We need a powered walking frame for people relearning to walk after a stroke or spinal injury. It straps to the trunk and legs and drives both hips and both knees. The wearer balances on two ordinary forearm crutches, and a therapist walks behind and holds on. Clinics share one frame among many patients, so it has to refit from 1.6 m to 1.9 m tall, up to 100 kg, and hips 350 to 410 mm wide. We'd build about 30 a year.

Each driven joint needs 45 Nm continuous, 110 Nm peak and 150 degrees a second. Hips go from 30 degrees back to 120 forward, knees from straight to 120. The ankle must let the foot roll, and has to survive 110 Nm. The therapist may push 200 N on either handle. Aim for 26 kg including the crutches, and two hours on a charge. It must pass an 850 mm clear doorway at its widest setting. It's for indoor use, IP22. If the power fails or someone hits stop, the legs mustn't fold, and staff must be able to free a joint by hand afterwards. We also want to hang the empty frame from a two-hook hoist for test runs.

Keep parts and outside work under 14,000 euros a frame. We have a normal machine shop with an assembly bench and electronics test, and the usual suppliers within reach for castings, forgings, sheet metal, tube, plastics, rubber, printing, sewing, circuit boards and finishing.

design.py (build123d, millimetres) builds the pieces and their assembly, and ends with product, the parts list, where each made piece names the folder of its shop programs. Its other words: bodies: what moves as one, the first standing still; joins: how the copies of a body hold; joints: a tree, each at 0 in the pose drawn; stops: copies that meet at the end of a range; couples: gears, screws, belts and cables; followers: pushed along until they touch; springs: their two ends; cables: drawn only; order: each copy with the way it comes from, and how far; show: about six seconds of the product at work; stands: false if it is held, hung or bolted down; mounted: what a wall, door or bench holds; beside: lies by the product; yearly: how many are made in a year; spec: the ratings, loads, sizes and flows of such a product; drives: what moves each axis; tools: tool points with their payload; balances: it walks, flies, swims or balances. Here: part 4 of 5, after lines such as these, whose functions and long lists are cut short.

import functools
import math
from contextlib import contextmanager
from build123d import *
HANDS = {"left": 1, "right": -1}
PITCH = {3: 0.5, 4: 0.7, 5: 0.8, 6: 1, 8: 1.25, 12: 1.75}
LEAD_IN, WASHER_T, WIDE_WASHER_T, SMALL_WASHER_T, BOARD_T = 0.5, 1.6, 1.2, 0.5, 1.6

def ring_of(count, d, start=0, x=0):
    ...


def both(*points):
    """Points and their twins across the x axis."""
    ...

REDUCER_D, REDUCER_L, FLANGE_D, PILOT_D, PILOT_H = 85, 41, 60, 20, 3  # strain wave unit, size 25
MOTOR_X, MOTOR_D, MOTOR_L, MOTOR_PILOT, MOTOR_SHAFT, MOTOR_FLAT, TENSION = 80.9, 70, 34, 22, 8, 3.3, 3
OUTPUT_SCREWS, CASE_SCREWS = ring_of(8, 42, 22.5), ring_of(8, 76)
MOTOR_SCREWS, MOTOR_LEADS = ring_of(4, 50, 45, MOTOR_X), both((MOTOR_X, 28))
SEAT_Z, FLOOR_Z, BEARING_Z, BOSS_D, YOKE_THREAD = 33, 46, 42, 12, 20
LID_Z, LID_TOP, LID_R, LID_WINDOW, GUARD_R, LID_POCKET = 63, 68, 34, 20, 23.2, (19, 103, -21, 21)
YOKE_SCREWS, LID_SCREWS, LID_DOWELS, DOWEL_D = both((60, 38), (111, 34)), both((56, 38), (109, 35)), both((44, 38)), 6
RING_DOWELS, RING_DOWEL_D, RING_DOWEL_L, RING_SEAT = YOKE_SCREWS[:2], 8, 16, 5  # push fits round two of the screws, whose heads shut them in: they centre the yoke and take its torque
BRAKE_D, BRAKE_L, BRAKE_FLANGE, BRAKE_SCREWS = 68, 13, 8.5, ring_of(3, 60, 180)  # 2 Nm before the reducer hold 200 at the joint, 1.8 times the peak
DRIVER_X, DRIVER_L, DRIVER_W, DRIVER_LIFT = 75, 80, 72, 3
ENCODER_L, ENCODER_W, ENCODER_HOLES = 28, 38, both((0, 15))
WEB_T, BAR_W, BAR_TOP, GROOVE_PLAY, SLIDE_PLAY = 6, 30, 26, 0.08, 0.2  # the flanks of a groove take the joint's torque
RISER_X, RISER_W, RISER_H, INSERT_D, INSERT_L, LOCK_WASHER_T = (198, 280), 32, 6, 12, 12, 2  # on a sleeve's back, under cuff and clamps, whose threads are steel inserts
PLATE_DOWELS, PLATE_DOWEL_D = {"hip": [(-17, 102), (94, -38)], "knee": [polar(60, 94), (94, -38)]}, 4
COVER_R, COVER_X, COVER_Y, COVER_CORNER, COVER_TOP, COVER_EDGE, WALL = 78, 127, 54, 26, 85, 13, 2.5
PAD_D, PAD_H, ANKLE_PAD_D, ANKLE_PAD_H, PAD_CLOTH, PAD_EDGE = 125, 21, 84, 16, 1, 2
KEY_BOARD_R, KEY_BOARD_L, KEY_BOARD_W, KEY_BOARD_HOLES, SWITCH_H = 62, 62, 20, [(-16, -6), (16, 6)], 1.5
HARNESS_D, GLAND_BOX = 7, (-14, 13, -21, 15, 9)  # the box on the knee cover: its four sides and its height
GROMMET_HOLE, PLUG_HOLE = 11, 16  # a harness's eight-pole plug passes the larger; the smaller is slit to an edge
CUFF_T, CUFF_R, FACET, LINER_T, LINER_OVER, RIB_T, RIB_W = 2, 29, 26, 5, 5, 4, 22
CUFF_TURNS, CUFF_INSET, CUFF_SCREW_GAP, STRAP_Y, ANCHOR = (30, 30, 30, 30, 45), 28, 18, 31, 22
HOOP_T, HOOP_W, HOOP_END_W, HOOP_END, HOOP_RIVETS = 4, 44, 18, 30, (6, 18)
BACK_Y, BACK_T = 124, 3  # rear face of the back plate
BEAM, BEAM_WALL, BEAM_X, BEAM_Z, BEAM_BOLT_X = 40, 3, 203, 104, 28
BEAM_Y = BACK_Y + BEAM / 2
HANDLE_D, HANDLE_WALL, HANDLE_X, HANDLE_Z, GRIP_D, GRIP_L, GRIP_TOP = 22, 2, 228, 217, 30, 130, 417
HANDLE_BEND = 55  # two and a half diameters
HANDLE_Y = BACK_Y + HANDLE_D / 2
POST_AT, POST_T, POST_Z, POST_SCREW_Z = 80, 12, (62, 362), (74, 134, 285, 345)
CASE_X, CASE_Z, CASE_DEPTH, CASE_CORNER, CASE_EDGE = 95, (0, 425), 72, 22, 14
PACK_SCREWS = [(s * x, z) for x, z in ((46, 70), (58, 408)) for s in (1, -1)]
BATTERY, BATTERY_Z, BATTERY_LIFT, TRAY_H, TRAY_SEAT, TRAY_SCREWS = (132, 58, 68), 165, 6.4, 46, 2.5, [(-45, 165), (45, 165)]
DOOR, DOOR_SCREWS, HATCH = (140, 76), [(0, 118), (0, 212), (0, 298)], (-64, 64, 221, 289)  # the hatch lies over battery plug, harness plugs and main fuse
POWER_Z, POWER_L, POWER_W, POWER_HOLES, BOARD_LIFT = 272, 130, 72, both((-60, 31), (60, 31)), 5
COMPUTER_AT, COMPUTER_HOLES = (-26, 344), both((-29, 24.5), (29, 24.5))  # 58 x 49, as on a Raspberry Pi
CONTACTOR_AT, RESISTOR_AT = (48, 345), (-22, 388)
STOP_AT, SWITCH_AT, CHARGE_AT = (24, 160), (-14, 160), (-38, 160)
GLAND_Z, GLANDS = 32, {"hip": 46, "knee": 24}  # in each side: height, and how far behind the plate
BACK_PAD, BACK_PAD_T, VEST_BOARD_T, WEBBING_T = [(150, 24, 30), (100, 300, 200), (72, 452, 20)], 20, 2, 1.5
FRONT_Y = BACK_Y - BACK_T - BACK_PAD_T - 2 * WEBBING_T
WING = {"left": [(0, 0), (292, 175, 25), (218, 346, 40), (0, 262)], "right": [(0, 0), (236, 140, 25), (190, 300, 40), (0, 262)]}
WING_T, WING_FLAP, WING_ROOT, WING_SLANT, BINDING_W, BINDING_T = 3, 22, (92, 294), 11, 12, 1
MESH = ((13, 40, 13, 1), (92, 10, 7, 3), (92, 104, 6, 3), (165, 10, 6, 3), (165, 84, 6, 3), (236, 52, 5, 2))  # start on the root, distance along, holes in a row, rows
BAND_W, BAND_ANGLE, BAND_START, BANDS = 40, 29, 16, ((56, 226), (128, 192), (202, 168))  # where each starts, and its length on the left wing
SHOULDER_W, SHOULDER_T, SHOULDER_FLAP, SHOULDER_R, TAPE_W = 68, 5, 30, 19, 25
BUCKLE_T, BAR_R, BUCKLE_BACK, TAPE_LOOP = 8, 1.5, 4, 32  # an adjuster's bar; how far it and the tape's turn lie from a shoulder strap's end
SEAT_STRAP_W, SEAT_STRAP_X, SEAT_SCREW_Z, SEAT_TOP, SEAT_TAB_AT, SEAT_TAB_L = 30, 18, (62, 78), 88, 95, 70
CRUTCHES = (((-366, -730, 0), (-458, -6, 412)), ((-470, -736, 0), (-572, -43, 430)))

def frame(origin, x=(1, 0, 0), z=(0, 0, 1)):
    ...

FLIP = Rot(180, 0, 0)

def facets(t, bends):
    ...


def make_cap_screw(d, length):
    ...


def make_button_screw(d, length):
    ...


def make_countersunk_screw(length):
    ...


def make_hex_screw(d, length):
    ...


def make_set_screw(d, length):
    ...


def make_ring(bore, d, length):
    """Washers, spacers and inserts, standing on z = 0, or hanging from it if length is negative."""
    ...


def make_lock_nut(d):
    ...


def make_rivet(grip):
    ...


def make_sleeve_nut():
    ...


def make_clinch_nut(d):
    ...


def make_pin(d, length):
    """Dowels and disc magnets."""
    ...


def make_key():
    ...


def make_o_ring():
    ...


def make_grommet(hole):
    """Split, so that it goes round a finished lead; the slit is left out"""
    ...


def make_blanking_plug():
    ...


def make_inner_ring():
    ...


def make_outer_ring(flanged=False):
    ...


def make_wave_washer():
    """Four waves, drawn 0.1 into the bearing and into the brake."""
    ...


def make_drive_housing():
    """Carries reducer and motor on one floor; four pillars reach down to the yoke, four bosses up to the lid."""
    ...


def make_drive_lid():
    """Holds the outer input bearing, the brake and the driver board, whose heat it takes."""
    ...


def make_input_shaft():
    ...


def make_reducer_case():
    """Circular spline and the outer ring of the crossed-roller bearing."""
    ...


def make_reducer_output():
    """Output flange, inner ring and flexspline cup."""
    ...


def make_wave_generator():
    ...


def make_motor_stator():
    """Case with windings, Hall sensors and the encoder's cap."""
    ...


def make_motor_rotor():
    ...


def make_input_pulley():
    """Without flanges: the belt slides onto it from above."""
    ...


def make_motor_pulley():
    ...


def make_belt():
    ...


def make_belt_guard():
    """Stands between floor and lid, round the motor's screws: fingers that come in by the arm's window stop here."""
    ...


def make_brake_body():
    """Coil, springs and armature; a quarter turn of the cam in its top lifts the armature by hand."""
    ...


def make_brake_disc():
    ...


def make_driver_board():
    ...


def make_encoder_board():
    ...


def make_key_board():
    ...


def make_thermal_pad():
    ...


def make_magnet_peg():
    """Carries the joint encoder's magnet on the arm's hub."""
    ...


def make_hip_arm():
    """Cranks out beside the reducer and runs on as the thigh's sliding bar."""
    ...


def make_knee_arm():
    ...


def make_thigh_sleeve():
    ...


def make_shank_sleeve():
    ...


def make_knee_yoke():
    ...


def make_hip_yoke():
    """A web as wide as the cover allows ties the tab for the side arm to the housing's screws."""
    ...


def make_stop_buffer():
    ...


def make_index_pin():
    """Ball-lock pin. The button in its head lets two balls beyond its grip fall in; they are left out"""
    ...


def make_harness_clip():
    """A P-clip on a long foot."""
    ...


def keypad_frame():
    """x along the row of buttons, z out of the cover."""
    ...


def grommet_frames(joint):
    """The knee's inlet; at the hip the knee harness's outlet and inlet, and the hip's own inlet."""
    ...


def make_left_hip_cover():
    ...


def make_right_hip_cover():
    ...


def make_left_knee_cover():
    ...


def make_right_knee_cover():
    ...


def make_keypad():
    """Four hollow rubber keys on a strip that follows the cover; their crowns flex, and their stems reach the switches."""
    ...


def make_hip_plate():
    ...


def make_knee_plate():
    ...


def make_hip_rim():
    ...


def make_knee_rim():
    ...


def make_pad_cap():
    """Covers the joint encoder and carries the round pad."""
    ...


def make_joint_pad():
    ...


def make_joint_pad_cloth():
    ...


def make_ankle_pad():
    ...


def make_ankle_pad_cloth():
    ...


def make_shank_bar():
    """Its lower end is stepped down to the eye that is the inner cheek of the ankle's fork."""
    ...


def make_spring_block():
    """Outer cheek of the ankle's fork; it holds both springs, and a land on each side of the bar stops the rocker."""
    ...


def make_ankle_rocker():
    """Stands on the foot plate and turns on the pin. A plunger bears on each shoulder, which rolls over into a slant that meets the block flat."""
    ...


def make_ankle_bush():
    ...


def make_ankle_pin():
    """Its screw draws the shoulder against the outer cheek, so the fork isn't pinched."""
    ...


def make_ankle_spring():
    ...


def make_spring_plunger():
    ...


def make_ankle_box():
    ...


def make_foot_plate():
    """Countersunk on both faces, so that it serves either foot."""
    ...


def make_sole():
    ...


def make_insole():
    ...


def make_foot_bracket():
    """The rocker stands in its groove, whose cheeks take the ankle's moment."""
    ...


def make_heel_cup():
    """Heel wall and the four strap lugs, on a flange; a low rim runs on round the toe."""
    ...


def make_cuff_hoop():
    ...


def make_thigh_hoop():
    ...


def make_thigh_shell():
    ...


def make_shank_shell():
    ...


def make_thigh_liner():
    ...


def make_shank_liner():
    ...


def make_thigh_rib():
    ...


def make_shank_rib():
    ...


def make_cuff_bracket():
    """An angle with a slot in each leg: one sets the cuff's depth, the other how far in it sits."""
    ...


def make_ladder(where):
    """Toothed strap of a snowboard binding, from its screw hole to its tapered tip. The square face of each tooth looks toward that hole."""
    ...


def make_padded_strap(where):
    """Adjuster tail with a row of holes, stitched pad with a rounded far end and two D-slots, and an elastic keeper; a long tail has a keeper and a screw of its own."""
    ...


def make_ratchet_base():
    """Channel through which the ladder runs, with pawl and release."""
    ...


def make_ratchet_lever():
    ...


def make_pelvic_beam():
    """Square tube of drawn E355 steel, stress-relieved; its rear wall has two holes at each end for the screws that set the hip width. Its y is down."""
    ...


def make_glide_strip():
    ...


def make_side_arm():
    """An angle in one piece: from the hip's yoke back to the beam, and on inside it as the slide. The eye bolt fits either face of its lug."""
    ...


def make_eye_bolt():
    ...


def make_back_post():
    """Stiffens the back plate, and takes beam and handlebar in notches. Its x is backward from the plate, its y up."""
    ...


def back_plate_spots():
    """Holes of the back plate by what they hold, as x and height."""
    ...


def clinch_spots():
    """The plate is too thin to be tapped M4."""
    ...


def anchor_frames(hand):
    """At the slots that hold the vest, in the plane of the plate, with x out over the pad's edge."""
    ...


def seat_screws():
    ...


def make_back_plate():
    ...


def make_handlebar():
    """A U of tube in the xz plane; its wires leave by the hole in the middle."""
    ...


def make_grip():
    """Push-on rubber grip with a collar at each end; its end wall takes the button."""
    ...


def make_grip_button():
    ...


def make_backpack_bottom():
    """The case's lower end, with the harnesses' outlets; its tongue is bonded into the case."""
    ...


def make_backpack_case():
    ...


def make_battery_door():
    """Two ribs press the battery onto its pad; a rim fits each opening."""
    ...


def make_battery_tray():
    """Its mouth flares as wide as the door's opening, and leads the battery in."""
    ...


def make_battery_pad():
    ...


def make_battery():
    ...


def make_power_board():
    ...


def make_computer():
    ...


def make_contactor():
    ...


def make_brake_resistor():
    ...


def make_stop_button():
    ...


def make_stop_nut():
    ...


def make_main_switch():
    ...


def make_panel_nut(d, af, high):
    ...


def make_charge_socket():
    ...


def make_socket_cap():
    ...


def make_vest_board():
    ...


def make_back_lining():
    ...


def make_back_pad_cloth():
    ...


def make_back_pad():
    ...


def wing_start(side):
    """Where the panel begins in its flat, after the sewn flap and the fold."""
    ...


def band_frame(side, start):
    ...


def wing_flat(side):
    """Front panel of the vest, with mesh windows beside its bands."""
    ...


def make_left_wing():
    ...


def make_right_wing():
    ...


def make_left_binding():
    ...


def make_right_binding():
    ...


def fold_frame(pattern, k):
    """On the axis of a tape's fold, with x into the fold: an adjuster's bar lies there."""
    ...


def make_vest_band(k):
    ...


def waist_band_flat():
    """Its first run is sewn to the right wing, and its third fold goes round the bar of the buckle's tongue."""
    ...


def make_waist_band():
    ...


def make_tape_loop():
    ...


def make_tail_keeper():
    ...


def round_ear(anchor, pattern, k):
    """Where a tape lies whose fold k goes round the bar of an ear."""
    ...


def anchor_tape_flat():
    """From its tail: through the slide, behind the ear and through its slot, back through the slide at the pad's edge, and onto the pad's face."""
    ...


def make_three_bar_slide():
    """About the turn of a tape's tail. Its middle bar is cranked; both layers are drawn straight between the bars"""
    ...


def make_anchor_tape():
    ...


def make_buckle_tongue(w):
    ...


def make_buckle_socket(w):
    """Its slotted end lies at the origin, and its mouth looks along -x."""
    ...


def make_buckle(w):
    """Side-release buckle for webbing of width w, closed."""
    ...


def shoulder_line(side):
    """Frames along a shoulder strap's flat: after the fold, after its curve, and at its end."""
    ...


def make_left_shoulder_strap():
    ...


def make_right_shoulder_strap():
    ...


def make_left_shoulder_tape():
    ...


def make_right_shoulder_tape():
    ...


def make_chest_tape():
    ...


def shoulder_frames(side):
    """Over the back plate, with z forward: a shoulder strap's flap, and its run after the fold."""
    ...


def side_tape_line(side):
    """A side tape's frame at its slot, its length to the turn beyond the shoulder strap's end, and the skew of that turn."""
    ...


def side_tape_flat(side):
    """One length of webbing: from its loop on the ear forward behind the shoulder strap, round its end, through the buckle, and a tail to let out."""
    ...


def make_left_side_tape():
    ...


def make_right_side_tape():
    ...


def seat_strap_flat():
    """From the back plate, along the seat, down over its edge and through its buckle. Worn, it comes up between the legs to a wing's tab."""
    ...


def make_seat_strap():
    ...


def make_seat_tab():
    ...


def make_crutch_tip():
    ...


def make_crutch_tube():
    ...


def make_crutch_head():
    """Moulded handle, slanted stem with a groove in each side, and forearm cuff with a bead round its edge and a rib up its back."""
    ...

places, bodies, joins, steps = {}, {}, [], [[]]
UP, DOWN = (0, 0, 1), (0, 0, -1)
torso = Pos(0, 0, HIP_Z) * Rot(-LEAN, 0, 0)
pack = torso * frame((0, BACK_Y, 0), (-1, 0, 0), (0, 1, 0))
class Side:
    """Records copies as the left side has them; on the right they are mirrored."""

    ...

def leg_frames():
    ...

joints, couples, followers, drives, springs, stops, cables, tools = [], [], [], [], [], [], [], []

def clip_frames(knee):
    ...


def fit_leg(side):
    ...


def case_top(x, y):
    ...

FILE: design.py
def fit_back(side):
    """Pelvic frame, handlebar and the electrics on the back plate."""
    link, at = "pelvis", back_plate_spots()
    plate = side.put("Back plate", link, pack * Pos(0, 0, -BACK_T))
    side.many("Clinch nut M4", link, pack, clinch_spots(), -BACK_T, True, join=(plate, "press"))
    side.many("Clinch nut M5", link, pack, seat_screws(), join=(plate, "press"))
    side.put("Pelvic beam", link, torso * frame((0, BEAM_Y, BEAM_Z), (1, 0, 0), (0, 1, 0)))
    side.many("Button screw M6x50", link, pack, at["bolts"][:2], -BACK_T, True)
    side.many("Spacer 6x37", link, pack, at["bolts"][:2], BEAM_WALL)
    side.many("Lock nut M6", link, pack, at["bolts"][:2], BEAM)
    bar = side.put("Handlebar", link, torso * Pos(0, HANDLE_Y, HANDLE_Z), (0, 1, 0))
    for s in (1, -1):
        side.put("Back post", link, torso * frame((s * POST_AT, BACK_Y, 0), (0, 1, 0), (1, 0, 0)), (1, 0, 0))
    side.many("Button screw M5x10", link, pack, at["posts"], -BACK_T, True)
    side.many("Button screw M6x35", link, pack, at["bolts"][2:], -BACK_T, True)
    for s in (1, -1):
        top = torso * Pos(s * HANDLE_X, HANDLE_Y, GRIP_TOP)
        with side.group(f"grip {(3 - s) // 2}", top, UP, 160):
            grip = side.put("Grip", link, top)
            side.put("Grip button", link, top, DOWN, 150, (grip, "press"))
        joins.append([grip, bar, "press"])
    tray = side.put("Battery tray", link, pack)
    side.many("Button screw M4x8", link, pack, TRAY_SCREWS, TRAY_SEAT)
    side.put("Battery pad", link, pack * Pos(0, 0, 5), join=(tray, "glue"))
    side.many("Spacer 3x5", link, pack, at["power"])
    side.put("Power board", link, pack * Pos(0, POWER_Z, BOARD_LIFT))
    side.many("Button screw M3x10", link, pack, at["power"], BOARD_LIFT + BOARD_T)
    side.many("Spacer 3x5", link, pack, at["computer"])
    side.put("Computer", link, pack * Pos(*COMPUTER_AT, BOARD_LIFT))
    side.many("Cap screw M2.5x10", link, pack, at["computer"], BOARD_LIFT + BOARD_T)
    side.put("Contactor", link, pack * Pos(*CONTACTOR_AT))
    side.many("Button screw M4x8", link, pack, at["contactor"], 3)
    side.put("Brake resistor", link, pack * Pos(*RESISTOR_AT))
    side.many("Button screw M3x6", link, pack, at["resistor"], 2.5)


def close_backpack(side):
    link = "pelvis"
    with side.group("case", pack, UP, 100):
        case = side.put("Backpack case", link, pack)
        bottom = side.put("Backpack bottom", link, pack, (0, -1, 0), 30, (case, "glue"))
        side.many("Insert M4", link, pack, DOOR_SCREWS, CASE_DEPTH - WALL, join=(case, "press"))
        for depth, s in both(*[(depth, 1) for depth in GLANDS.values()]):
            side.put("Wide grommet", link, pack * frame((s * CASE_X, GLAND_Z, depth), UP, (s, 0, 0)), join=(bottom, "snap"))
        side.put("Stop button", link, case_top(*STOP_AT))
        side.put("Stop button nut", link, case_top(*STOP_AT) * Pos(0, 0, -WALL) * FLIP, travel=40)
        side.put("Main switch", link, case_top(*SWITCH_AT), DOWN, 30)
        side.put("Switch nut", link, case_top(*SWITCH_AT))
        socket = side.put("Charge socket", link, case_top(*CHARGE_AT))
        side.put("Socket cap", link, case_top(*CHARGE_AT), join=(socket, "press"))
        side.put("Socket nut", link, case_top(*CHARGE_AT) * Pos(0, 0, -WALL) * FLIP, travel=20)
    side.many("Button screw M4x10", link, pack, PACK_SCREWS, 5, travel=90)
    side.put("Battery", link, pack, travel=90)
    side.put("Battery door", link, pack)
    side.many("Button screw M4x8", link, pack, DOOR_SCREWS, CASE_DEPTH)


def thread_through(side, piece, at, buckle, bar, way=UP):
    """Webbing whose fold goes round the bar of an adjuster, which is captive in it and grips it at any length."""
    clasp, tape = side.put(buckle, "pelvis", bar, way), side.copy(piece, "pelvis", at)
    steps[-1].append({"put": [tape], "in_place": "threaded"})
    joins.append([tape, clasp, "linked"])
    return tape, clasp

def fit_wing(side, name, back, anchors):
    link, hand, title = "pelvis", HANDS[name], name.capitalize()
    root = back * Pos(hand * WING_ROOT[0], WING_ROOT[1], BACK_Y - BACK_T - FRONT_Y) * Rot(0, 0, 90 + hand * (WING_SLANT - 90)) * Pos(-WING_FLAP, 0)
    panel = root * facets(WING_T, wing_flat(name)[2])[1]
    (x0, y0, _), (x1, y1) = WING[name][-2:]
    hem = panel * Pos(wing_start(name), -hand * y1, WING_T) * Rot(0, 0, -hand * math.degrees(math.atan2(y0 - y1, x0 - x1))) * Pos(SEAT_TAB_AT, 0) * Rot(0, 0, -hand * 90)
    with side.group(f"{name} wing", root, UP, 120):
        wing = side.put(f"{title} vest wing", link, root)
        side.put(f"{title} wing binding", link, panel * Pos(0, 0, -BINDING_T), DOWN, 8, (wing, "sew"))
        tab = side.put("Seat tab", link, hem * Pos(-28, 0), (1, 0, 0), 40, (wing, "sew"))
        side.put("Seat socket", link, hem * Pos(SEAT_TAB_L - 38, 0, WEBBING_T + BUCKLE_T / 2) * Rot(0, 0, 180), join=(tab, "sew"))
        side.put("Tail keeper", link, panel * band_frame(name, MESH[1][0]) * FLIP * Pos(62, 0), travel=20, join=(wing, "sew"))
        for k, (start, length) in enumerate(BANDS):
            run = panel * band_frame(name, start) * FLIP
            if name == "left":
                tape = side.put(f"Vest band {'ABC'[k]}", link, run * Pos(BAND_START, 0, 0), travel=5, join=(wing, "sew"))
                side.put("Wide socket", link, run * Pos(length - 8, 0, WEBBING_T + BUCKLE_T / 2) * Rot(0, 0, 180), travel=20, join=(tape, "sew"))
                side.put("Tape loop", link, run * Pos(30 + 4 * k, -BAND_W / 2 - 4, WEBBING_T) * Rot(0, 0, 90), travel=20, join=(tape, "sew"))
            else:
                with side.group(f"waist band {k + 1}", run, UP, 40):
                    tape, _ = thread_through(side, "Waist band", run * Pos(BAND_START, 0), "Wide tongue", run * Pos(BAND_START, 0) * fold_frame(waist_band_flat(), 2))
                joins.append([tape, wing, "sew"])
    joins.extend([wing, anchors[name, where], "sew"] for where in ("low", "high"))


def fit_shoulder(side, name, back, anchors):
    link, title = "pelvis", name.capitalize()
    flap, panel = (back * at for at in shoulder_frames(name))
    strap = side.put(f"{title} shoulder strap", link, flap, DOWN, 100, (anchors[name, "top"], "sew"))
    tape = side.put(f"{title} shoulder tape", link, panel * Pos(0, 0, SHOULDER_T), travel=20, join=(strap, "sew"))
    pattern = side_tape_flat(name)
    at = back * round_ear(side_tape_line(name)[0], pattern, 3)
    side.put("Three-bar slide", link, at * fold_frame(pattern, 0) * FLIP, DOWN)  # it is captive on the tape, as the tape's loop is on its ear
    lower, buckle = thread_through(side, f"{title} side tape", at, "Narrow buckle", at * fold_frame(pattern, 7))
    joins.extend([[buckle, tape, "sew"], [lower, anchors["lining"], "sew"]])
    if name == "right":  # the chest buckle's other half is sewn to the left strap; both halves are drawn as one
        cross = panel * shoulder_line(name)[0] * Pos(76, 4 - SHOULDER_W / 2, SHOULDER_T + WEBBING_T) * Rot(0, 0, 62)
        chest = side.put("Chest tape", link, cross, travel=60, join=(tape, "sew"))
        side.put("Narrow buckle", link, cross * Pos(12, 0, WEBBING_T + BUCKLE_T / 2) * Rot(0, 0, 180), travel=20, join=(chest, "sew"))


def fit_vest(side):
    link, back = "pelvis", torso * frame((0, BACK_Y - BACK_T, 0), (1, 0, 0), (0, -1, 0))
    for name, hand in HANDS.items():
        root = back * Pos(hand * SEAT_STRAP_X, SEAT_TOP) * Rot(0, 0, -90)
        with side.group(f"{name} seat strap", back, UP, 60):
            thread_through(side, "Seat strap", root, "Seat tongue", root * fold_frame(seat_strap_flat(), 2))
    side.many("Washer M5 wide", link, back, seat_screws(), WEBBING_T)
    side.many("Button screw M5x10", link, back, seat_screws(), WEBBING_T + WIDE_WASHER_T)
    with side.group("vest", back, UP, 110):
        behind = back * Pos(0, 0, WEBBING_T)
        anchors = {"lining": side.put("Back lining", link, behind)}
        board = side.put("Vest board", link, behind * Pos(0, 0, PAD_CLOTH))
        side.put("Back pad", link, behind * Pos(0, 0, PAD_CLOTH + VEST_BOARD_T), join=(board, "glue"))
        pad = side.put("Back pad cloth", link, behind * Pos(0, 0, PAD_CLOTH), join=(anchors["lining"], "sew"))
        for name, hand in HANDS.items():
            for where in ("low", "high", "top"):
                at = back * round_ear(anchor_frames(hand)[where], anchor_tape_flat(), 2)
                anchors[name, where], _ = thread_through(side, "Anchor tape", at, "Three-bar slide", at * fold_frame(anchor_tape_flat(), 0) * FLIP, DOWN)
                joins.extend([[anchors[name, where], pad, "sew"], [anchors[name, where], "Back plate-1", "linked"]])
        for fit in (fit_wing, fit_shoulder):
            for name in ("right", "left"):
                fit(side, name, back, anchors)


def stand_crutches(side):
    for tip, collar in CRUTCHES:
        axis = (Vector(collar) - Vector(tip)).normalized()
        handle = Vector(1, 1.4, 0)
        at = frame(Vector(tip) + Vector(0, 0, 21 * math.sqrt(1 - axis.Z ** 2) + 3 * (1 - axis.Z)), (handle - axis * axis.dot(handle)).normalized(), axis)
        side.step([side.copy(piece, "pelvis", at) for piece in ("Crutch tip", "Crutch tube", "Crutch head")], Location(), (-1, 0, 0), 200)


middle, legs = Side("back"), [Side(name) for name in HANDS]
fit_back(middle)
for leg in legs:
    fit_leg(leg)
close_backpack(middle)
fit_vest(middle)
stand_crutches(middle)


# Sockets of the driver board, from its middle.
HARNESS_SOCKET, MOTOR_SOCKET, BRAKE_SOCKET, TAIL_SOCKETS = -17, MOTOR_X - DRIVER_X, -15, {"encoder": 7, "keys": -7}
PLUG_Z = LID_TOP + DRIVER_LIFT + BOARD_T + 2.3
# Sockets of the power board, from its middle.
POWER_SOCKETS = {"battery": (0, -14), "switch": (14, 25), "contacts": (34, 25), "coil": (48, 27), "charge": (26, 4), "stop": (-8, 27), "computer": (-31, 27), "resistor": (-50, 27)}
OUTLETS, GRIP_SOCKET, PLUG_TOP = {"hip": (54, -20), "knee": (54, 2)}, 5, BOARD_LIFT + BOARD_T + 8
X, Y = (1, 0, 0), (0, 1, 0)
BACK_X, BACK = (-1, 0, 0), (0, -1, 0)


def route(side, link, at, *stops):
    """Places on a link, each with the cable's direction there."""
    return [[side.body(link), side.point(at, *p), side.way(at, Vector(way).normalized())] for p, way in stops]


def cable(d, colour, *routes):
    cables.append({"d": d, "finish": colour + " rubber", "through": [stop for stops in routes for stop in stops]})


def through_wall(side, link, grommet, way):
    """Straight through a grommet, outward or inward."""
    return route(side, link, grommet, *[((0, 0, z), (0, 0, way)) for z in (-WALL - 1, 2.5)[::way]])


def up_to_driver(side, link, at):
    """On the right the socket lies below, and the harness goes round the front of the drive."""
    x, hand = DRIVER_X + HARNESS_SOCKET, side.hand
    front = ((-22, 45, 55), (-1, -0.3, 0.5)) if link == "hip" else ((-10, 48, 57), (-1, -0.4, 0))
    rise = [((x - 45, 55.5, 50), UP)] if hand > 0 else [front, ((-48, 0, 54), BACK), ((-2, -52, 57), (1, -0.2, 0.25))]
    return route(side, link, at, *rise, ((x - 22, hand * 58, 74), X), ((x, hand * DRIVER_W / 2, PLUG_Z), (0, -hand, 0)))


def wire_drive(side, name, link, at):
    """Leads of motor, brake, joint encoder and keys. Boards and motors aren't handed, so their sockets change sides."""
    edge, tail, hand = DRIVER_W / 2, DRIVER_X + DRIVER_L / 2, side.hand
    for d, colour, shift, s in ((2.4, "yellow", -1, -hand), (2.4, "blue", 0, -hand), (2.4, "red", 1, -hand), (2.6, "grey", 0, hand)):
        x, y = MOTOR_X + 2.5 * shift, MOTOR_LEADS[0][1]
        cable(d, colour, route(side, link, at, ((x, s * y, REDUCER_L), UP), ((x, s * y, FLOOR_Z), UP), ((x + shift / 2, s * (y + 8.5), 55.5), (0, s, 0.25)),
                               ((x + shift, s * (edge + 9), PLUG_Z - 9), UP), ((x + shift, s * edge, PLUG_Z), (0, -s, 0)), *[((x + shift, s * (edge - 5), PLUG_Z), (0, -s, 0))] * (colour != "grey")))
    for colour, shift in (("red", 0.65), ("black", -0.65)):
        y = hand * (BRAKE_SOCKET + shift)
        cable(1.2, colour, route(side, link, at, ((math.sqrt(BRAKE_D ** 2 / 4 - y ** 2), y, PLUG_Z - 0.5), X), ((tail - DRIVER_L, y, PLUG_Z - 0.5), X)))
    down = lambda y: [((tail + 7.4, y, PLUG_Z - 9.6), UP), ((tail - 1.7, y, PLUG_Z - 0.5), BACK_X)]
    y, lane = hand * TAIL_SOCKETS["encoder"], BAR_W / 2 + 7  # the lane lies beside the thigh's bar at its shortest setting
    cable(2.8, "grey", route(side, link, at, ((0, ENCODER_L / 2 - 1, -20.5), Y), ((0, 30, -19.3), (0, 1, 0.15)), ((16, 44, -14.5), X), ((52, 22, -14.5), (1, -0.6, 0)), ((87, 12, -14.5), X),
                             ((96, 12, -5.6), UP), ((105, 15, 3.4), (1, 0.4, 0)), ((tail - 1.7, lane, 3.4), X), ((tail + 7.4, lane, 12.5), UP), ((tail + 7.4, lane, 32), UP), *down(y)))
    if name == "knee":
        for colour, shift in (("red", 1), ("grey", -1)):  # the supply pair, and the four key wires
            y = hand * TAIL_SOCKETS["keys"] + shift
            cable(2, colour, route(side, link, at * keypad_frame(), ((2 - KEY_BOARD_L / 2, -shift, KEY_BOARD_R - 2), BACK_X)),
                  route(side, link, at, ((45, 61, 27 + shift), (1, -0.25, 0.55)), ((96, 49, 52 + shift), (1, -0.15, 0)), ((112, 44.3, 52 + shift), (0.8, -0.6, 0)), ((tail + 3, y + 15, 53 + shift), BACK), *down(y)))


def wire_leg(side):
    """One harness from the backpack to each driver; the knee's passes through the hip cover and down the thigh.
    It slides in its two clips: 670 lie between hip and knee, and full extension at the longest thigh takes 640.
    Each is a finished lead. It is plugged into its driver before the cover goes on; its other plug passes the wide grommet holes, it lies in the
    slit ones from the side, and it is plugged into the power board through the hatch. Unplugged there, a leg comes away whole."""
    hip, _, knee, _, _ = leg_frames()
    outlet, inlet, own = (hip * place for place in grommet_frames("hip"))

    def from_backpack(name, lane, depth):
        """Backward from its plug, down beside the battery and out through the side; the sag there lets the hips be set wider."""
        (x, z), y, turn = OUTLETS[name], BACK_Y + GLANDS[name], CASE_X - WALL - 1
        return route(side, "pelvis", torso, ((x, BACK_Y + PLUG_TOP, POWER_Z + z), Y), ((x + 14, BACK_Y + depth, POWER_Z + z - 40), (0.35, 0, -1)), ((lane, BACK_Y + depth, 180), DOWN),
                     ((lane, BACK_Y + depth, 140), DOWN), ((lane - 14, BACK_Y + depth - 4, 96), (-0.2, -0.3, -1)), ((turn - 30, y + 8, GLAND_Z + 24), (0.2, -0.6 if name == "knee" else -0.2, -1)),
                     ((turn, y, GLAND_Z), X), ((CASE_X + 3, y, GLAND_Z), X), ((160, y, 10), X))

    cable(HARNESS_D, "black", from_backpack("hip", 74, 62.5), route(side, "hip", hip, ((BEAM_Y, 52, -16), (-0.5, 0.4, 1)), ((92, 80, 26), (-1, 0.4, 0.1)), ((56, 102, 26), (-1, 0.15, 0))), through_wall(side, "hip", own, -1),
          route(side, "hip", hip, ((13.5, 77, 26), BACK)), up_to_driver(side, "hip", hip))
    (near, far), lean = clip_frames(knee), 11 - CUFF_INSET
    ring = lambda clip: route(side, "thigh", clip, *[((28, y, HARNESS_D / 2 + 1.7), BACK) for y in (4, -4)])
    cable(HARNESS_D, "black", from_backpack("knee", 82, 62.5), route(side, "hip", hip, ((BEAM_Y, 70, -34), (-0.6, 0.2, 1)), ((72, 81, 8), BACK_X)), through_wall(side, "hip", inlet, -1),
          route(side, "hip", hip, ((-12, 73, 8), BACK_X)), through_wall(side, "hip", outlet, 1),
          route(side, "hip", hip, ((-114, 86, -14), (-0.35, -1, -0.3)), ((-102, 12, -18), (0.15, -1, 0.1))),
          ring(far), route(side, "thigh", knee, ((236, 52, -12), (0, 1, 0)), ((241, 102, lean), Y), ((209, 136, lean), BACK_X), ((177, 102, lean), BACK), ((180, 52, -15), BACK)), ring(near),
          route(side, "thigh", knee, ((128, 50, -16), Y), ((133, 85, -15), Y), ((110, 108, -9), BACK_X), ((87, 86, -4), (-0.15, -1, 0.15))), through_wall(side, "thigh", knee * grommet_frames("knee")[0], -1),
          route(side, "thigh", knee, ((60, 49.2, 2), (-1, 0, 0.3)), ((35, 53, 9), (-1, 0.1, 0.3)), ((14, 55.5, 32), UP)), up_to_driver(side, "thigh", knee))
    wire_drive(side, "hip", "hip", hip)
    wire_drive(side, "knee", "thigh", knee)
    cable(2.5, "black", route(side, "pelvis", torso * Pos(0, HANDLE_Y, HANDLE_Z), ((HANDLE_X, 0, GRIP_TOP - HANDLE_Z - 19), DOWN), ((HANDLE_X, 0, HANDLE_BEND), DOWN), ((HANDLE_X - HANDLE_BEND, 0, 0), BACK_X),
                              ((POST_AT, 0, -5.5), BACK_X), ((11, 0, -3), BACK_X), ((1.8, 0, 7), UP), ((GRIP_SOCKET, -2, POWER_Z - POWER_W / 2 - HANDLE_Z + 5), UP)))


def wire_backpack(side):
    """Pairs of wires that arch from the power board's plugs to the parts round it."""
    def pair(socket, d, gap, *ends, shift=0):
        x, y = POWER_SOCKETS[socket]
        for colour, s, stops in zip(("red", "black"), (1, -1), ends):
            cable(d, colour, route(side, "pelvis", pack, ((x + shift + s * gap / 2, POWER_Z + y, PLUG_TOP), UP), *stops))

    top, depth = CASE_Z[1], STOP_AT[1] - BACK_Y
    pair("battery", 3.6, 7.2, *[[((x, POWER_Z - 42, 46), BACK), ((x, BATTERY_Z + BATTERY[2] / 2, 46), BACK)] for x in (3.6, -3.6)])
    pair("switch", 3.2, 5, *[[((-SWITCH_AT[0] + s * 2.5, 330, depth + s * 8), Y), ((-SWITCH_AT[0], top - WALL - 27, depth + s * 8), Y)] for s in (1, -1)])
    for socket, d, gap, y, high in (("contacts", 3.2, 5, -9, 58), ("coil", 1.4, 2.5, 9, 65)):
        pair(socket, d, gap, *[[((CONTACTOR_AT[0] + s * 5 - 3, CONTACTOR_AT[1] + y - 18, high), Y), ((CONTACTOR_AT[0] + s * 7, CONTACTOR_AT[1] + y, 42), DOWN)] for s in (1, -1)])
    pair("charge", 1.6, -2.5, *[[((26 + s, 310, 40), Y), ((27 + s, 368, 38), Y), ((-CHARGE_AT[0] + s * 2, top - 13, depth), Y)] for s in (-1, 1)])
    for k in (1, -1):  # one pair to each of the button's contacts
        pair("stop", 1.4, 2.5, *[[((-12 + s * 2, 325, depth + k * 4), Y), ((-STOP_AT[0] + s * 5, top - 30, depth + k * 4), Y)] for s in (1, -1)], shift=k * 2.5)
    x, y = RESISTOR_AT
    pair("resistor", 1.8, 2.5, [((-40, 320, 27), (0.5, 1, 0)), ((x + 42, y - 12, 24), (0.2, 1, -0.5)), ((x + 33, y, 8), BACK_X)], [((-52, 320, 24), (-0.4, 1, 0)), ((x - 43, y - 10, 10), Y), ((x - 33, y, 8), X)])
    x, y = POWER_SOCKETS["computer"]
    cable(4, "grey", route(side, "pelvis", pack, ((x, POWER_Z + y, PLUG_TOP), UP), ((x, 334, 42), Y), ((COMPUTER_AT[0], COMPUTER_AT[1] + 24.5, BOARD_LIFT + 8), DOWN)))


for leg in legs:
    wire_leg(leg)
wire_backpack(middle)


def copies(name, piece):
    return [at * piece for at in places[name]]


if __name__ == "__main__":
    assembly = Compound(children=[
        *copies("Back plate", make_back_plate()),  # Back plate
        *copies("Clinch nut M4", make_clinch_nut(4)),  # Clinch nut M4
        *copies("Clinch nut M5", make_clinch_nut(5)),  # Clinch nut M5
        *copies("Pelvic beam", make_pelvic_beam()),  # Pelvic beam
        *copies("Button screw M6x50", make_button_screw(6, 50)),  # Button screw M6x50
        *copies("Spacer 6x37", make_ring(6.2, 12, BEAM - BEAM_WALL)),  # Spacer 6x37
        *copies("Lock nut M6", make_lock_nut(6)),  # Lock nut M6
        *copies("Handlebar", make_handlebar()),  # Handlebar
        *copies("Back post", make_back_post()),  # Back post
        *copies("Button screw M5x10", make_button_screw(5, 10)),  # Button screw M5x10
        *copies("Button screw M6x35", make_button_screw(6, 35)),  # Button screw M6x35
        *copies("Grip", make_grip()),  # Grip
        *copies("Grip button", make_grip_button()),  # Grip button
        *copies("Battery tray", make_battery_tray()),  # Battery tray
        *copies("Button screw M4x8", make_button_screw(4, 8)),  # Button screw M4x8
        *copies("Battery pad", make_battery_pad()),  # Battery pad
        *copies("Spacer 3x5", make_ring(3.2, 6, 5)),  # Spacer 3x5
        *copies("Power board", make_power_board()),  # Power board
        *copies("Button screw M3x10", make_button_screw(3, 10)),  # Button screw M3x10
        *copies("Computer", make_computer()),  # Computer
        *copies("Cap screw M2.5x10", make_cap_screw(2.5, 10)),  # Cap screw M2.5x10
        *copies("Contactor", make_contactor()),  # Contactor
        *copies("Brake resistor", make_brake_resistor()),  # Brake resistor
        *copies("Button screw M3x6", make_button_screw(3, 6)),  # Button screw M3x6
        *copies("Drive housing", make_drive_housing()),  # Drive housing
        *copies("Flanged bearing outer ring", make_outer_ring(flanged=True)),  # Flanged bearing outer ring
        *copies("Flanged bearing inner ring", make_inner_ring()),  # Flanged bearing inner ring
        *copies("Bearing outer ring", make_outer_ring()),  # Bearing outer ring
        *copies("Bearing inner ring", make_inner_ring()),  # Bearing inner ring
        *copies("Reducer case", make_reducer_case()),  # Reducer case
        *copies("Reducer output", make_reducer_output()),  # Reducer output
        *copies("Wave generator", make_wave_generator()),  # Wave generator
        *copies("Input shaft", make_input_shaft()),  # Input shaft
        *copies("Key", make_key()),  # Key
        *copies("Shaft washer", make_ring(3.2, 15, 1)),  # Shaft washer
        *copies("Cap screw M3x6", make_cap_screw(3, 6)),  # Cap screw M3x6
        *copies("O-ring", make_o_ring()),  # O-ring
        *copies("Cap screw M4x12", make_cap_screw(4, 12)),  # Cap screw M4x12
        *copies("Motor stator", make_motor_stator()),  # Motor stator
        *copies("Motor rotor", make_motor_rotor()),  # Motor rotor
        *copies("Button screw M4x10", make_button_screw(4, 10)),  # Button screw M4x10
        *copies("Input pulley", make_input_pulley()),  # Input pulley
        *copies("Motor pulley", make_motor_pulley()),  # Motor pulley
        *copies("Set screw M3x4", make_set_screw(3, 4)),  # Set screw M3x4
        *copies("Belt", make_belt()),  # Belt
        *copies("Belt guard", make_belt_guard()),  # Belt guard
        *copies("Dowel 6x12", make_pin(DOWEL_D, 12)),  # Dowel 6x12
        *copies("Drive lid", make_drive_lid()),  # Drive lid
        *copies("Button screw M4x12", make_button_screw(4, 12)),  # Button screw M4x12
        *copies("Wave washer", make_wave_washer()),  # Wave washer
        *copies("Brake body", make_brake_body()),  # Brake body
        *copies("Brake disc", make_brake_disc()),  # Brake disc
        *copies("Cap screw M3x12", make_cap_screw(3, 12)),  # Cap screw M3x12
        *copies("Thermal pad", make_thermal_pad()),  # Thermal pad
        *copies("Spacer 3x3", make_ring(3.2, 6, 3)),  # Spacer 3x3
        *copies("Driver board", make_driver_board()),  # Driver board
        *copies("Button screw M3x8", make_button_screw(3, 8)),  # Button screw M3x8
        *copies("Hip arm", make_hip_arm()),  # Hip arm
        *copies("Cap screw M6x16", make_cap_screw(6, 16)),  # Cap screw M6x16
        *copies("Magnet peg", make_magnet_peg()),  # Magnet peg
        *copies("Encoder magnet", make_pin(6, 3)),  # Encoder magnet
        *copies("Hip yoke", make_hip_yoke()),  # Hip yoke
        *copies("Stop buffer", make_stop_buffer()),  # Stop buffer
        *copies("Side arm", make_side_arm()),  # Side arm
        *copies("Dowel 6x20", make_pin(DOWEL_D, 20)),  # Dowel 6x20
        *copies("Dowel 4x16", make_pin(PLATE_DOWEL_D, 16)),  # Dowel 4x16
        *copies("Ring dowel", make_ring(6.4, RING_DOWEL_D, RING_DOWEL_L)),  # Ring dowel
        *copies("Glide strip", make_glide_strip()),  # Glide strip
        *copies("Button screw M6x30", make_button_screw(6, 30)),  # Button screw M6x30
        *copies("Short insert M3", make_ring(3, 4, -3)),  # Short insert M3
        *copies("Spacer 4x5", make_ring(4.2, 8, 5)),  # Spacer 4x5
        *copies("Hip plate", make_hip_plate()),  # Hip plate
        *copies("Encoder board", make_encoder_board()),  # Encoder board
        *copies("Hip rim", make_hip_rim()),  # Hip rim
        *copies("Insert M3", make_ring(3, 4, -4)),  # Insert M3
        *copies("Button screw M4x16", make_button_screw(4, 16)),  # Button screw M4x16
        *copies("Left hip cover", make_left_hip_cover()),  # Left hip cover
        *copies("Wide grommet", make_grommet(PLUG_HOLE)),  # Wide grommet
        *copies("Grommet", make_grommet(GROMMET_HOLE)),  # Grommet
        *copies("Release plug", make_blanking_plug()),  # Release plug
        *copies("Pad cap", make_pad_cap()),  # Pad cap
        *copies("Joint pad", make_joint_pad()),  # Joint pad
        *copies("Joint pad cloth", make_joint_pad_cloth()),  # Joint pad cloth
        *copies("Eye bolt", make_eye_bolt()),  # Eye bolt
        *copies("Knee arm", make_knee_arm()),  # Knee arm
        *copies("Knee yoke", make_knee_yoke()),  # Knee yoke
        *copies("Thigh sleeve", make_thigh_sleeve()),  # Thigh sleeve
        *copies("Shank sleeve", make_shank_sleeve()),  # Shank sleeve
        *copies("Knee plate", make_knee_plate()),  # Knee plate
        *copies("Knee rim", make_knee_rim()),  # Knee rim
        *copies("Left knee cover", make_left_knee_cover()),  # Left knee cover
        *copies("Key board", make_key_board()),  # Key board
        *copies("Keypad", make_keypad()),  # Keypad
        *copies("Harness clip", make_harness_clip()),  # Harness clip
        *copies("Cuff bracket", make_cuff_bracket()),  # Cuff bracket
        *copies("Washer M5", make_ring(5.3, 10, 1)),  # Washer M5
        *copies("Hex screw M5x20", make_hex_screw(5, 20)),  # Hex screw M5x20
        *copies("Cuff hoop", make_cuff_hoop()),  # Cuff hoop
        *copies("Thigh hoop", make_thigh_hoop()),  # Thigh hoop
        *copies("Thigh cuff shell", make_thigh_shell()),  # Thigh cuff shell
        *copies("Ladder strap thigh", make_ladder("thigh")),  # Ladder strap thigh
        *copies("Sleeve nut M4", make_sleeve_nut()),  # Sleeve nut M4
        *copies("Padded strap laid", make_padded_strap("laid")),  # Padded strap laid
        *copies("Ratchet", make_ratchet_base()),  # Ratchet
        *copies("Black lever", make_ratchet_lever()),  # Black lever
        *copies("Rivet 4x7.5", make_rivet(7.5)),  # Rivet 4x7.5
        *copies("Button screw M5x12", make_button_screw(5, 12)),  # Button screw M5x12
        *copies("Rivet 4x6", make_rivet(CUFF_T + HOOP_T)),  # Rivet 4x6
        *copies("Thigh liner", make_thigh_liner()),  # Thigh liner
        *copies("Thigh liner rib", make_thigh_rib()),  # Thigh liner rib
        *copies("Shank cuff shell", make_shank_shell()),  # Shank cuff shell
        *copies("Ladder strap shank", make_ladder("shank")),  # Ladder strap shank
        *copies("Padded strap shank", make_padded_strap("shank")),  # Padded strap shank
        *copies("Bright lever", make_ratchet_lever()),  # Bright lever
        *copies("Shank liner", make_shank_liner()),  # Shank liner
        *copies("Shank liner rib", make_shank_rib()),  # Shank liner rib
        *copies("Shank bar", make_shank_bar()),  # Shank bar
        *copies("Spring block", make_spring_block()),  # Spring block
        *copies("Spring plunger", make_spring_plunger()),  # Spring plunger
        *copies("Washer M5 wide", make_ring(5.3, 15, WIDE_WASHER_T)),  # Washer M5 wide
        *copies("Ankle spring", make_ankle_spring()),  # Ankle spring
        *copies("Cap screw M8x25", make_cap_screw(8, 25)),  # Cap screw M8x25
        *copies("Ankle rocker", make_ankle_rocker()),  # Ankle rocker
        *copies("Ankle bush", make_ankle_bush()),  # Ankle bush
        *copies("Ankle pin", make_ankle_pin()),  # Ankle pin
        *copies("Ankle box", make_ankle_box()),  # Ankle box
        *copies("Washer M6 wide", make_ring(6.4, 18, WASHER_T)),  # Washer M6 wide
        *copies("Cap screw M6x12", make_cap_screw(6, 12)),  # Cap screw M6x12
        *copies("Foot plate", make_foot_plate()),  # Foot plate
        *copies("Foot bracket", make_foot_bracket()),  # Foot bracket
        *copies("Countersunk screw M6x20", make_countersunk_screw(20)),  # Countersunk screw M6x20
        *copies("Countersunk screw M6x16", make_countersunk_screw(16)),  # Countersunk screw M6x16
        *copies("Sole", make_sole()),  # Sole
        *copies("Insole", make_insole()),  # Insole
        *copies("Heel cup", make_heel_cup()),  # Heel cup
        *copies("Ladder strap instep", make_ladder("instep")),  # Ladder strap instep
        *copies("Padded strap instep", make_padded_strap("instep")),  # Padded strap instep
        *copies("Ladder strap toe", make_ladder("toe")),  # Ladder strap toe
        *copies("Padded strap toe", make_padded_strap("toe")),  # Padded strap toe
        *copies("Button screw M8x30", make_button_screw(8, 30)),  # Button screw M8x30
        *copies("Ankle pad", make_ankle_pad()),  # Ankle pad
        *copies("Ankle pad cloth", make_ankle_pad_cloth()),  # Ankle pad cloth

        *copies("Thread insert M8", make_ring(8, INSERT_D, INSERT_L)),  # Thread insert M8
        *copies("Lock washer M8", make_ring(8.7, 16.6, LOCK_WASHER_T)),  # Lock washer M8
        *copies("Cap screw M8x30", make_cap_screw(8, 30)),  # Cap screw M8x30
        *copies("Index pin", make_index_pin()),  # Index pin
        *copies("Washer M3", make_ring(3.2, 7, SMALL_WASHER_T)),  # Washer M3
        *copies("Washer M6", make_ring(6.4, 12, WASHER_T)),  # Washer M6
        *copies("Right hip cover", make_right_hip_cover()),  # Right hip cover
        *copies("Right knee cover", make_right_knee_cover()),  # Right knee cover
        *copies("Padded strap open", make_padded_strap("open")),  # Padded strap open
        *copies("Back lining", make_back_lining()),  # Back lining
        *copies("Vest board", make_vest_board()),  # Vest board
        *copies("Back pad", make_back_pad()),  # Back pad
        *copies("Back pad cloth", make_back_pad_cloth()),  # Back pad cloth
        *copies("Anchor tape", make_anchor_tape()),  # Anchor tape
        *copies("Three-bar slide", make_three_bar_slide()),  # Three-bar slide
        *copies("Right vest wing", make_right_wing()),  # Right vest wing
        *copies("Right wing binding", make_right_binding()),  # Right wing binding
        *copies("Left wing binding", make_left_binding()),  # Left wing binding
        *copies("Seat tab", make_seat_tab()),  # Seat tab
        *copies("Tail keeper", make_tail_keeper()),  # Tail keeper
        *copies("Waist band", make_waist_band()),  # Waist band
        *copies("Vest band C", make_vest_band(2)),  # Vest band C
        *copies("Left vest wing", make_left_wing()),  # Left vest wing
        *copies("Vest band A", make_vest_band(0)),  # Vest band A
        *copies("Wide socket", make_buckle_socket(BAND_W)),  # Wide socket
        *copies("Wide tongue", make_buckle_tongue(BAND_W)),  # Wide tongue
        *copies("Tape loop", make_tape_loop()),  # Tape loop
        *copies("Vest band B", make_vest_band(1)),  # Vest band B
        *copies("Left shoulder strap", make_left_shoulder_strap()),  # Left shoulder strap
        *copies("Left shoulder tape", make_left_shoulder_tape()),  # Left shoulder tape
        *copies("Narrow buckle", make_buckle(TAPE_W)),  # Narrow buckle
        *copies("Left side tape", make_left_side_tape()),  # Left side tape
        *copies("Right shoulder strap", make_right_shoulder_strap()),  # Right shoulder strap
        *copies("Right shoulder tape", make_right_shoulder_tape()),  # Right shoulder tape
        *copies("Right side tape", make_right_side_tape()),  # Right side tape
        *copies("Chest tape", make_chest_tape()),  # Chest tape
        *copies("Seat strap", make_seat_strap()),  # Seat strap
        *copies("Seat socket", make_buckle_socket(SEAT_STRAP_W)),  # Seat socket
        *copies("Seat tongue", make_buckle_tongue(SEAT_STRAP_W)),  # Seat tongue
        *copies("Backpack case", make_backpack_case()),  # Backpack case
        *copies("Backpack bottom", make_backpack_bottom()),  # Backpack bottom
        *copies("Insert M4", make_ring(4, 5, -6)),  # Insert M4
        *copies("Stop button", make_stop_button()),  # Stop button
        *copies("Stop button nut", make_stop_nut()),  # Stop button nut
        *copies("Main switch", make_main_switch()),  # Main switch
        *copies("Switch nut", make_panel_nut(12, 15, 2.5)),  # Switch nut
        *copies("Charge socket", make_charge_socket()),  # Charge socket
        *copies("Socket cap", make_socket_cap()),  # Socket cap
        *copies("Socket nut", make_panel_nut(8, 11, 2)),  # Socket nut
        *copies("Battery", make_battery()),  # Battery
        *copies("Battery door", make_battery_door()),  # Battery door
        *copies("Crutch tip", make_crutch_tip()),  # Crutch tip
        *copies("Crutch tube", make_crutch_tube()),  # Crutch tube
        *copies("Crutch head", make_crutch_head()),  # Crutch head
    ])


# ================================================================ the product
def made(folder, material, finish):
    return {"folder": folder, "material": material, "finish": finish}


def unit(name, finish, material, grams, **more):
    return {"bought": name, "finish": finish, "material": material, "grams": grams, **more}


def threads(points, d, z, depth):
    return [{"male": False, "d": d, "pitch": PITCH[d], "from": [x, y, z], "to": [x, y, z + depth]} for x, y in points]


ANODISED, MATT, PLASTIC, RUBBER, STRAP = "#1a1a1c anodised aluminium", "#262628 paint", "#18181a plastic", "#222426 rubber", "#242628 plastic"
CLOTH, WEBBING, VELOUR, FOAM, BOARD = "#1e2022 fabric", "#27292c fabric", "#151617 fabric", "#3c3c3c foam", "green plastic"
REDUCER = "strain wave reducer size 25, 100:1, 47 Nm rated, 110 Nm peak, with crossed-roller bearing (156 Nm) and lip seal"
MOTOR = "flat brushless motor 70 mm, 24 V 250 W, 4400 rpm, 0.5 Nm rated, 1.2 Nm peak, with Hall sensors and encoder"
BRAKE = "spring-applied brake 2 Nm, 24 V 8 W, with quarter-turn hand release"
FLANGED = "flanged ball bearing F6901-2RS 12 x 24 x 6"
RATCHET, CRUTCH, STOP = "ratchet buckle for 22 mm toothed strap", "forearm crutch", "latching emergency stop button 22 mm, sealed, with two break contacts"

pieces = {
    "Back plate": made("back_plate", "aluminium 6061-T6", ANODISED),
    "Pelvic beam": made("pelvic_beam", "steel", "blackened steel"),
    "Handlebar": made("handlebar", "aluminium 6061-T6", "black paint"),
    "Back post": made("back_post", "aluminium 7075-T6", ANODISED),
    "Battery tray": made("battery_tray", "PA12", "grey plastic"),
    "Battery pad": made("battery_pad", "foam", FOAM),
    "Power board": made("power_board", "FR4", BOARD),
    "Drive housing": made("drive_housing", "aluminium 6061-T6", ANODISED),
    "Input shaft": made("input_shaft", "alloy steel 42CrMo4", "steel"),
    "Belt guard": made("belt_guard", "PA12", "grey plastic"),
    "Drive lid": made("drive_lid", "aluminium 6061-T6", ANODISED),
    "Driver board": made("driver_board", "FR4", BOARD),
    "Hip arm": made("hip_arm", "aluminium 7075-T6", ANODISED),
    "Magnet peg": made("magnet_peg", "aluminium 6061-T6", "aluminium"),
    "Hip yoke": made("hip_yoke", "aluminium 7075-T6", ANODISED),
    "Stop buffer": made("stop_buffer", "rubber", RUBBER),
    "Side arm": made("side_arm", "aluminium 7075-T6", ANODISED),
    "Glide strip": made("glide_strip", "acetal (POM)", PLASTIC),
    "Hip plate": made("hip_plate", "aluminium 6061-T6", ANODISED),
    "Encoder board": made("encoder_board", "FR4", BOARD),
    "Hip rim": made("hip_rim", "ABS", PLASTIC),
    "Left hip cover": made("left_hip_cover", "PA12", MATT),
    "Pad cap": made("pad_cap", "PA12", MATT),
    "Joint pad": made("joint_pad", "foam", FOAM),
    "Joint pad cloth": made("joint_pad_cloth", "fabric", CLOTH),
    "Knee arm": made("knee_arm", "aluminium 7075-T6", ANODISED),
    "Knee yoke": made("knee_yoke", "aluminium 7075-T6", ANODISED),
    "Thigh sleeve": made("thigh_sleeve", "aluminium 6061-T6", ANODISED),
    "Shank sleeve": made("shank_sleeve", "aluminium 6061-T6", ANODISED),
    "Knee plate": made("knee_plate", "aluminium 6061-T6", ANODISED),
    "Knee rim": made("knee_rim", "ABS", PLASTIC),
    "Left knee cover": made("left_knee_cover", "PA12", MATT),
    "Key board": made("key_board", "FR4", BOARD),
    "Keypad": made("keypad", "rubber NBR", RUBBER),
    "Cuff bracket": made("cuff_bracket", "aluminium 7075-T6", ANODISED),
    "Cuff hoop": made("cuff_hoop", "aluminium 6061-T6", ANODISED),
    "Thigh hoop": made("thigh_hoop", "aluminium 6061-T6", ANODISED),
    "Thigh cuff shell": made("thigh_cuff_shell", "ABS", PLASTIC),
    "Thigh liner": made("thigh_liner", "fabric", WEBBING),
    "Thigh liner rib": made("thigh_liner_rib", "fabric", VELOUR),
    "Shank cuff shell": made("shank_cuff_shell", "ABS", PLASTIC),
    "Shank liner": made("shank_liner", "fabric", WEBBING),
    "Shank liner rib": made("shank_liner_rib", "fabric", VELOUR),
    "Shank bar": made("shank_bar", "aluminium 7075-T6", ANODISED),
    "Spring block": made("spring_block", "aluminium 6061-T6", ANODISED),
    "Spring plunger": made("spring_plunger", "stainless steel 303", "stainless steel"),
    "Ankle rocker": made("ankle_rocker", "aluminium 7075-T6", ANODISED),
    "Ankle pin": made("ankle_pin", "stainless steel 303", "stainless steel"),
    "Ankle box": made("ankle_box", "PA12", MATT),
    "Foot plate": made("foot_plate", "aluminium 7075-T6", ANODISED),
    "Foot bracket": made("foot_bracket", "aluminium 6061-T6", ANODISED),
    "Sole": made("sole", "rubber", RUBBER),
    "Insole": made("insole", "foam", "#222426 foam"),
    "Heel cup": made("heel_cup", "PA12", MATT),
    "Ankle pad": made("ankle_pad", "foam", FOAM),
    "Ankle pad cloth": made("ankle_pad_cloth", "fabric", CLOTH),
    "Right hip cover": made("right_hip_cover", "PA12", MATT),
    "Right knee cover": made("right_knee_cover", "PA12", MATT),
    "Back lining": made("back_lining", "fabric", CLOTH),
    "Vest board": made("vest_board", "ABS", PLASTIC),
    "Back pad": made("back_pad", "foam", FOAM),
    "Back pad cloth": made("back_pad_cloth", "fabric", VELOUR),
    "Anchor tape": made("anchor_tape", "fabric", WEBBING),
    "Right vest wing": made("right_vest_wing", "fabric", CLOTH),
    "Right wing binding": made("right_wing_binding", "fabric", WEBBING),
    "Left wing binding": made("left_wing_binding", "fabric", WEBBING),
    "Seat tab": made("seat_tab", "fabric", WEBBING),
    "Tail keeper": made("tail_keeper", "fabric", WEBBING),
    "Waist band": made("waist_band", "fabric", WEBBING),
    "Vest band C": made("vest_band_c", "fabric", WEBBING),
    "Left vest wing": made("left_vest_wing", "fabric", CLOTH),
    "Vest band A": made("vest_band_a", "fabric", WEBBING),
    "Tape loop": made("tape_loop", "fabric", WEBBING),
    "Vest band B": made("vest_band_b", "fabric", WEBBING),
    "Left shoulder strap": made("left_shoulder_strap", "fabric", CLOTH),
    "Left shoulder tape": made("left_shoulder_tape", "fabric", WEBBING),
    "Left side tape": made("left_side_tape", "fabric", WEBBING),
    "Right shoulder strap": made("right_shoulder_strap", "fabric", CLOTH),
    "Right shoulder tape": made("right_shoulder_tape", "fabric", WEBBING),
    "Right side tape": made("right_side_tape", "fabric", WEBBING),
    "Chest tape": made("chest_tape", "fabric", WEBBING),
    "Seat strap": made("seat_strap", "fabric", WEBBING),
    "Backpack case": made("backpack_case", "PA12", MATT),
    "Backpack bottom": made("backpack_bottom", "PA12", MATT),
    "Battery door": made("battery_door", "PA12", MATT),
    "Spacer 6x37": unit("spacer sleeve 6.2 x 12 x 37", "aluminium", "aluminium", 8.3),
    "Grip": unit("push-on rubber grip 130 for 22 mm tube", RUBBER, "rubber", 50),
    "Spacer 3x5": unit("spacer sleeve 3.2 x 6 x 5", "aluminium", "aluminium", 0.3),
    "Computer": unit("single-board computer 5 V 5 W with CAN, radio, inertial sensor and hardware watchdog", BOARD, "FR4", 60),
    "Contactor": unit("DC power relay 70 A, coil 24 V 2 W", PLASTIC, "PBT-GF30", 55),
    "Brake resistor": unit("aluminium-clad resistor 4.7 ohm 50 W", "#c8a03c paint", "aluminium", 32),
    "Flanged bearing outer ring": unit(FLANGED, "steel", "steel", 9),
    "Flanged bearing inner ring": unit(FLANGED, "steel", "steel", 3),
    "Wave washer": unit("wave spring washer 19 x 23.6 x 0.25 for a 6901 bearing, 2 free, 30 N at 1", "steel", "spring steel", 0.3, flexible=True),
    "Reducer case": unit(REDUCER, "steel", "steel", 520, threads=threads(CASE_SCREWS, 4, REDUCER_L, -9)),
    "Reducer output": unit(REDUCER, "steel", "steel", 370, threads=threads(OUTPUT_SCREWS, 6, 0, 12)),
    "Wave generator": unit(REDUCER, "steel", "steel", 110),
    "Key": unit("parallel key DIN 6885 A 4 x 4 x 9", "steel", "steel", 1),
    "Shaft washer": unit("mudguard washer 3.2 x 15 x 1", "zinc steel", "steel", 1.3),
    "Motor stator": unit(MOTOR, "blackened steel", "steel", 290, threads=threads(ring_of(4, 50, 45), 4, REDUCER_L, -8)),
    "Motor rotor": unit(MOTOR, "steel", "steel", 130),
    "Input pulley": unit("timing pulley HTD 3M, 35 teeth, bore 12 with keyway", "aluminium", "aluminium", 22),
    "Motor pulley": unit("timing pulley HTD 3M, 25 teeth, bore 8", "aluminium", "aluminium", 14, threads=[{"male": False, "d": 3, "pitch": 0.5, "from": [8, 0, LID_Z + 1], "to": [4, 0, LID_Z + 1]}]),
    "Belt": unit("toothed belt HTD 252-3M-9", RUBBER, "rubber", 6),
    "Brake body": unit(BRAKE, "zinc steel", "steel", 205),
    "Brake disc": unit(BRAKE, "steel", "steel", 25),
    "Thermal pad": unit("thermal gap pad 44 x 10 x 3.5", "#6fa0d0 plastic", "silicone", 4),
    "Spacer 3x3": unit("spacer sleeve 3.2 x 6 x 3", "aluminium", "aluminium", 0.2),
    "Encoder magnet": unit("disc magnet 6 x 3, magnetised across its diameter", "chrome", "steel", 0.6),
    "Spacer 4x5": unit("spacer sleeve 4.2 x 8 x 5", "aluminium", "aluminium", 0.5),
    "Wide grommet": unit("split strain-relief grommet for 7 mm cable, 16 mm hole", RUBBER, "rubber", 2),
    "Grommet": unit("split strain-relief grommet for 7 mm cable, 11 mm hole", RUBBER, "rubber", 1),
    "Release plug": unit("rubber blanking plug for a 9 mm hole", RUBBER, "rubber", 0.4),
    "Eye bolt": unit("lifting eye bolt DIN 580 M8", "stainless steel", "stainless steel", 55, threads=[{"male": True, "d": 8, "pitch": 1.25, "from": [0, 0, 0], "to": [0, 0, -13]}]),
    "Ring dowel": unit("hollow dowel 8 x 6.4 x 16", "steel", "steel", 2.3),
    "Thread insert M8": unit("solid steel thread insert M8 in M12, 12 long", "zinc steel", "steel", 5,
                             threads=[*threads([(0, 0)], 8, INSERT_L, -INSERT_L), {"male": True, "d": INSERT_D, "pitch": PITCH[INSERT_D], "from": [0, 0, INSERT_L], "to": [0, 0, 0]}]),
    "Lock washer M8": unit("wedge-lock washer pair M8, 8.7 x 16.6 x 2", "stainless steel", "stainless steel", 2.3),
    "Index pin": unit("self-locking ball-lock pin 5 x 40, 14 kN in double shear", "blackened steel", "stainless steel", 12),
    "Three-bar slide": unit("steel three-bar slide for 25 mm webbing", "blackened steel", "steel", 6),
    "Harness clip": unit("P-clip for 7 mm cable", PLASTIC, "PA6", 1.5),
    "Ladder strap thigh": unit("toothed binding strap 22 mm", STRAP, "TPU", 18),
    "Sleeve nut M4": unit("flanged sleeve nut M4", "stainless steel", "stainless steel", 1.2, threads=threads([(0, 0)], 4, 1.7, -3.5)),
    "Padded strap laid": unit("padded binding strap 50 mm", STRAP, "TPU", 34),
    "Ratchet": unit(RATCHET, PLASTIC, "aluminium", 20),
    "Black lever": unit(RATCHET, PLASTIC, "aluminium", 12),
    "Ladder strap shank": unit("toothed binding strap 22 mm", STRAP, "TPU", 18),
    "Padded strap shank": unit("padded binding strap 50 mm", STRAP, "TPU", 34),
    "Bright lever": unit(RATCHET, "aluminium", "aluminium", 12),
    "Ankle spring": unit("die spring ISO 10243 red 20 x 44, 112 N/mm, shot-peened", "#c0281e paint", "spring steel", 45),
    "Washer M5 wide": unit("wide washer ISO 7093 M5", "stainless steel", "stainless steel", 1.5),
    "Ankle bush": unit("flanged steel-backed PTFE plain bush ISO 3547 16 x 18 x 12, 140 MPa", "zinc steel", "steel", 6),
    "Washer M6 wide": unit("wide washer ISO 7093 M6", "stainless steel", "stainless steel", 2.8),
    "Ladder strap instep": unit("toothed binding strap 22 mm", STRAP, "TPU", 12),
    "Padded strap instep": unit("padded binding strap 50 mm", STRAP, "TPU", 28),
    "Ladder strap toe": unit("toothed binding strap 22 mm", STRAP, "TPU", 12),
    "Padded strap toe": unit("padded binding strap 50 mm", STRAP, "TPU", 22),
    "Padded strap open": unit("padded binding strap 50 mm", STRAP, "TPU", 34),
    "Wide socket": unit("socket of a side-release buckle 40 mm", PLASTIC, "acetal (POM)", 10),
    "Wide tongue": unit("adjustable tongue of a side-release buckle 40 mm", PLASTIC, "acetal (POM)", 8),
    "Narrow buckle": unit("side-release buckle 25 mm", PLASTIC, "acetal (POM)", 8),
    "Seat socket": unit("socket of a side-release buckle 30 mm", PLASTIC, "acetal (POM)", 6),
    "Seat tongue": unit("adjustable tongue of a side-release buckle 30 mm", PLASTIC, "acetal (POM)", 5),
    "Stop button": unit(STOP, "#c0281e plastic", "PA6", 35, threads=[{"male": True, "d": 22, "pitch": 1, "from": [0, 0, 0], "to": [0, 0, -12]}]),
    "Stop button nut": unit("panel nut M22 x 1", PLASTIC, "PA6", 2, threads=[{"male": False, "d": 22, "pitch": 1, "from": [0, 0, 0], "to": [0, 0, 5]}]),
    "Main switch": unit("sealed toggle switch 30 V DC 30 A", "chrome", "PBT-GF30", 24, threads=[{"male": True, "d": 12, "pitch": 0.75, "from": [0, 0, 9], "to": [0, 0, -WALL]}]),
    "Switch nut": unit("panel nut M12 x 0.75", "chrome", "brass", 2, threads=[{"male": False, "d": 12, "pitch": 0.75, "from": [0, 0, 0], "to": [0, 0, 2.5]}]),
    "Socket cap": unit("rubber dust plug for a 5.5 mm socket", RUBBER, "rubber", 0.6),
    "Socket nut": unit("panel nut M8 x 1", "chrome", "brass", 1, threads=[{"male": False, "d": 8, "pitch": 1, "from": [0, 0, 0], "to": [0, 0, 2]}]),
    "Battery": unit("lithium-ion battery 7S3P 25.2 V 10.2 Ah 257 Wh, 40 A, with protection circuit and thermistor", "#1e50a0 plastic", "ABS", 1150),
    "Crutch tip": unit(CRUTCH, "#6e7c8c rubber", "rubber", 50),
    "Crutch tube": unit(CRUTCH, "aluminium", "aluminium", 240),
    "Crutch head": unit(CRUTCH, "#8e9bb0 plastic", "PP", 210),
    "Clinch nut M4": {"bought": "CLINCH M4"},
    "Clinch nut M5": {"bought": "CLINCH M5"},
    "Button screw M6x50": {"bought": "ISO7380 M6x50"},
    "Lock nut M6": {"bought": "ISO7040 M6"},
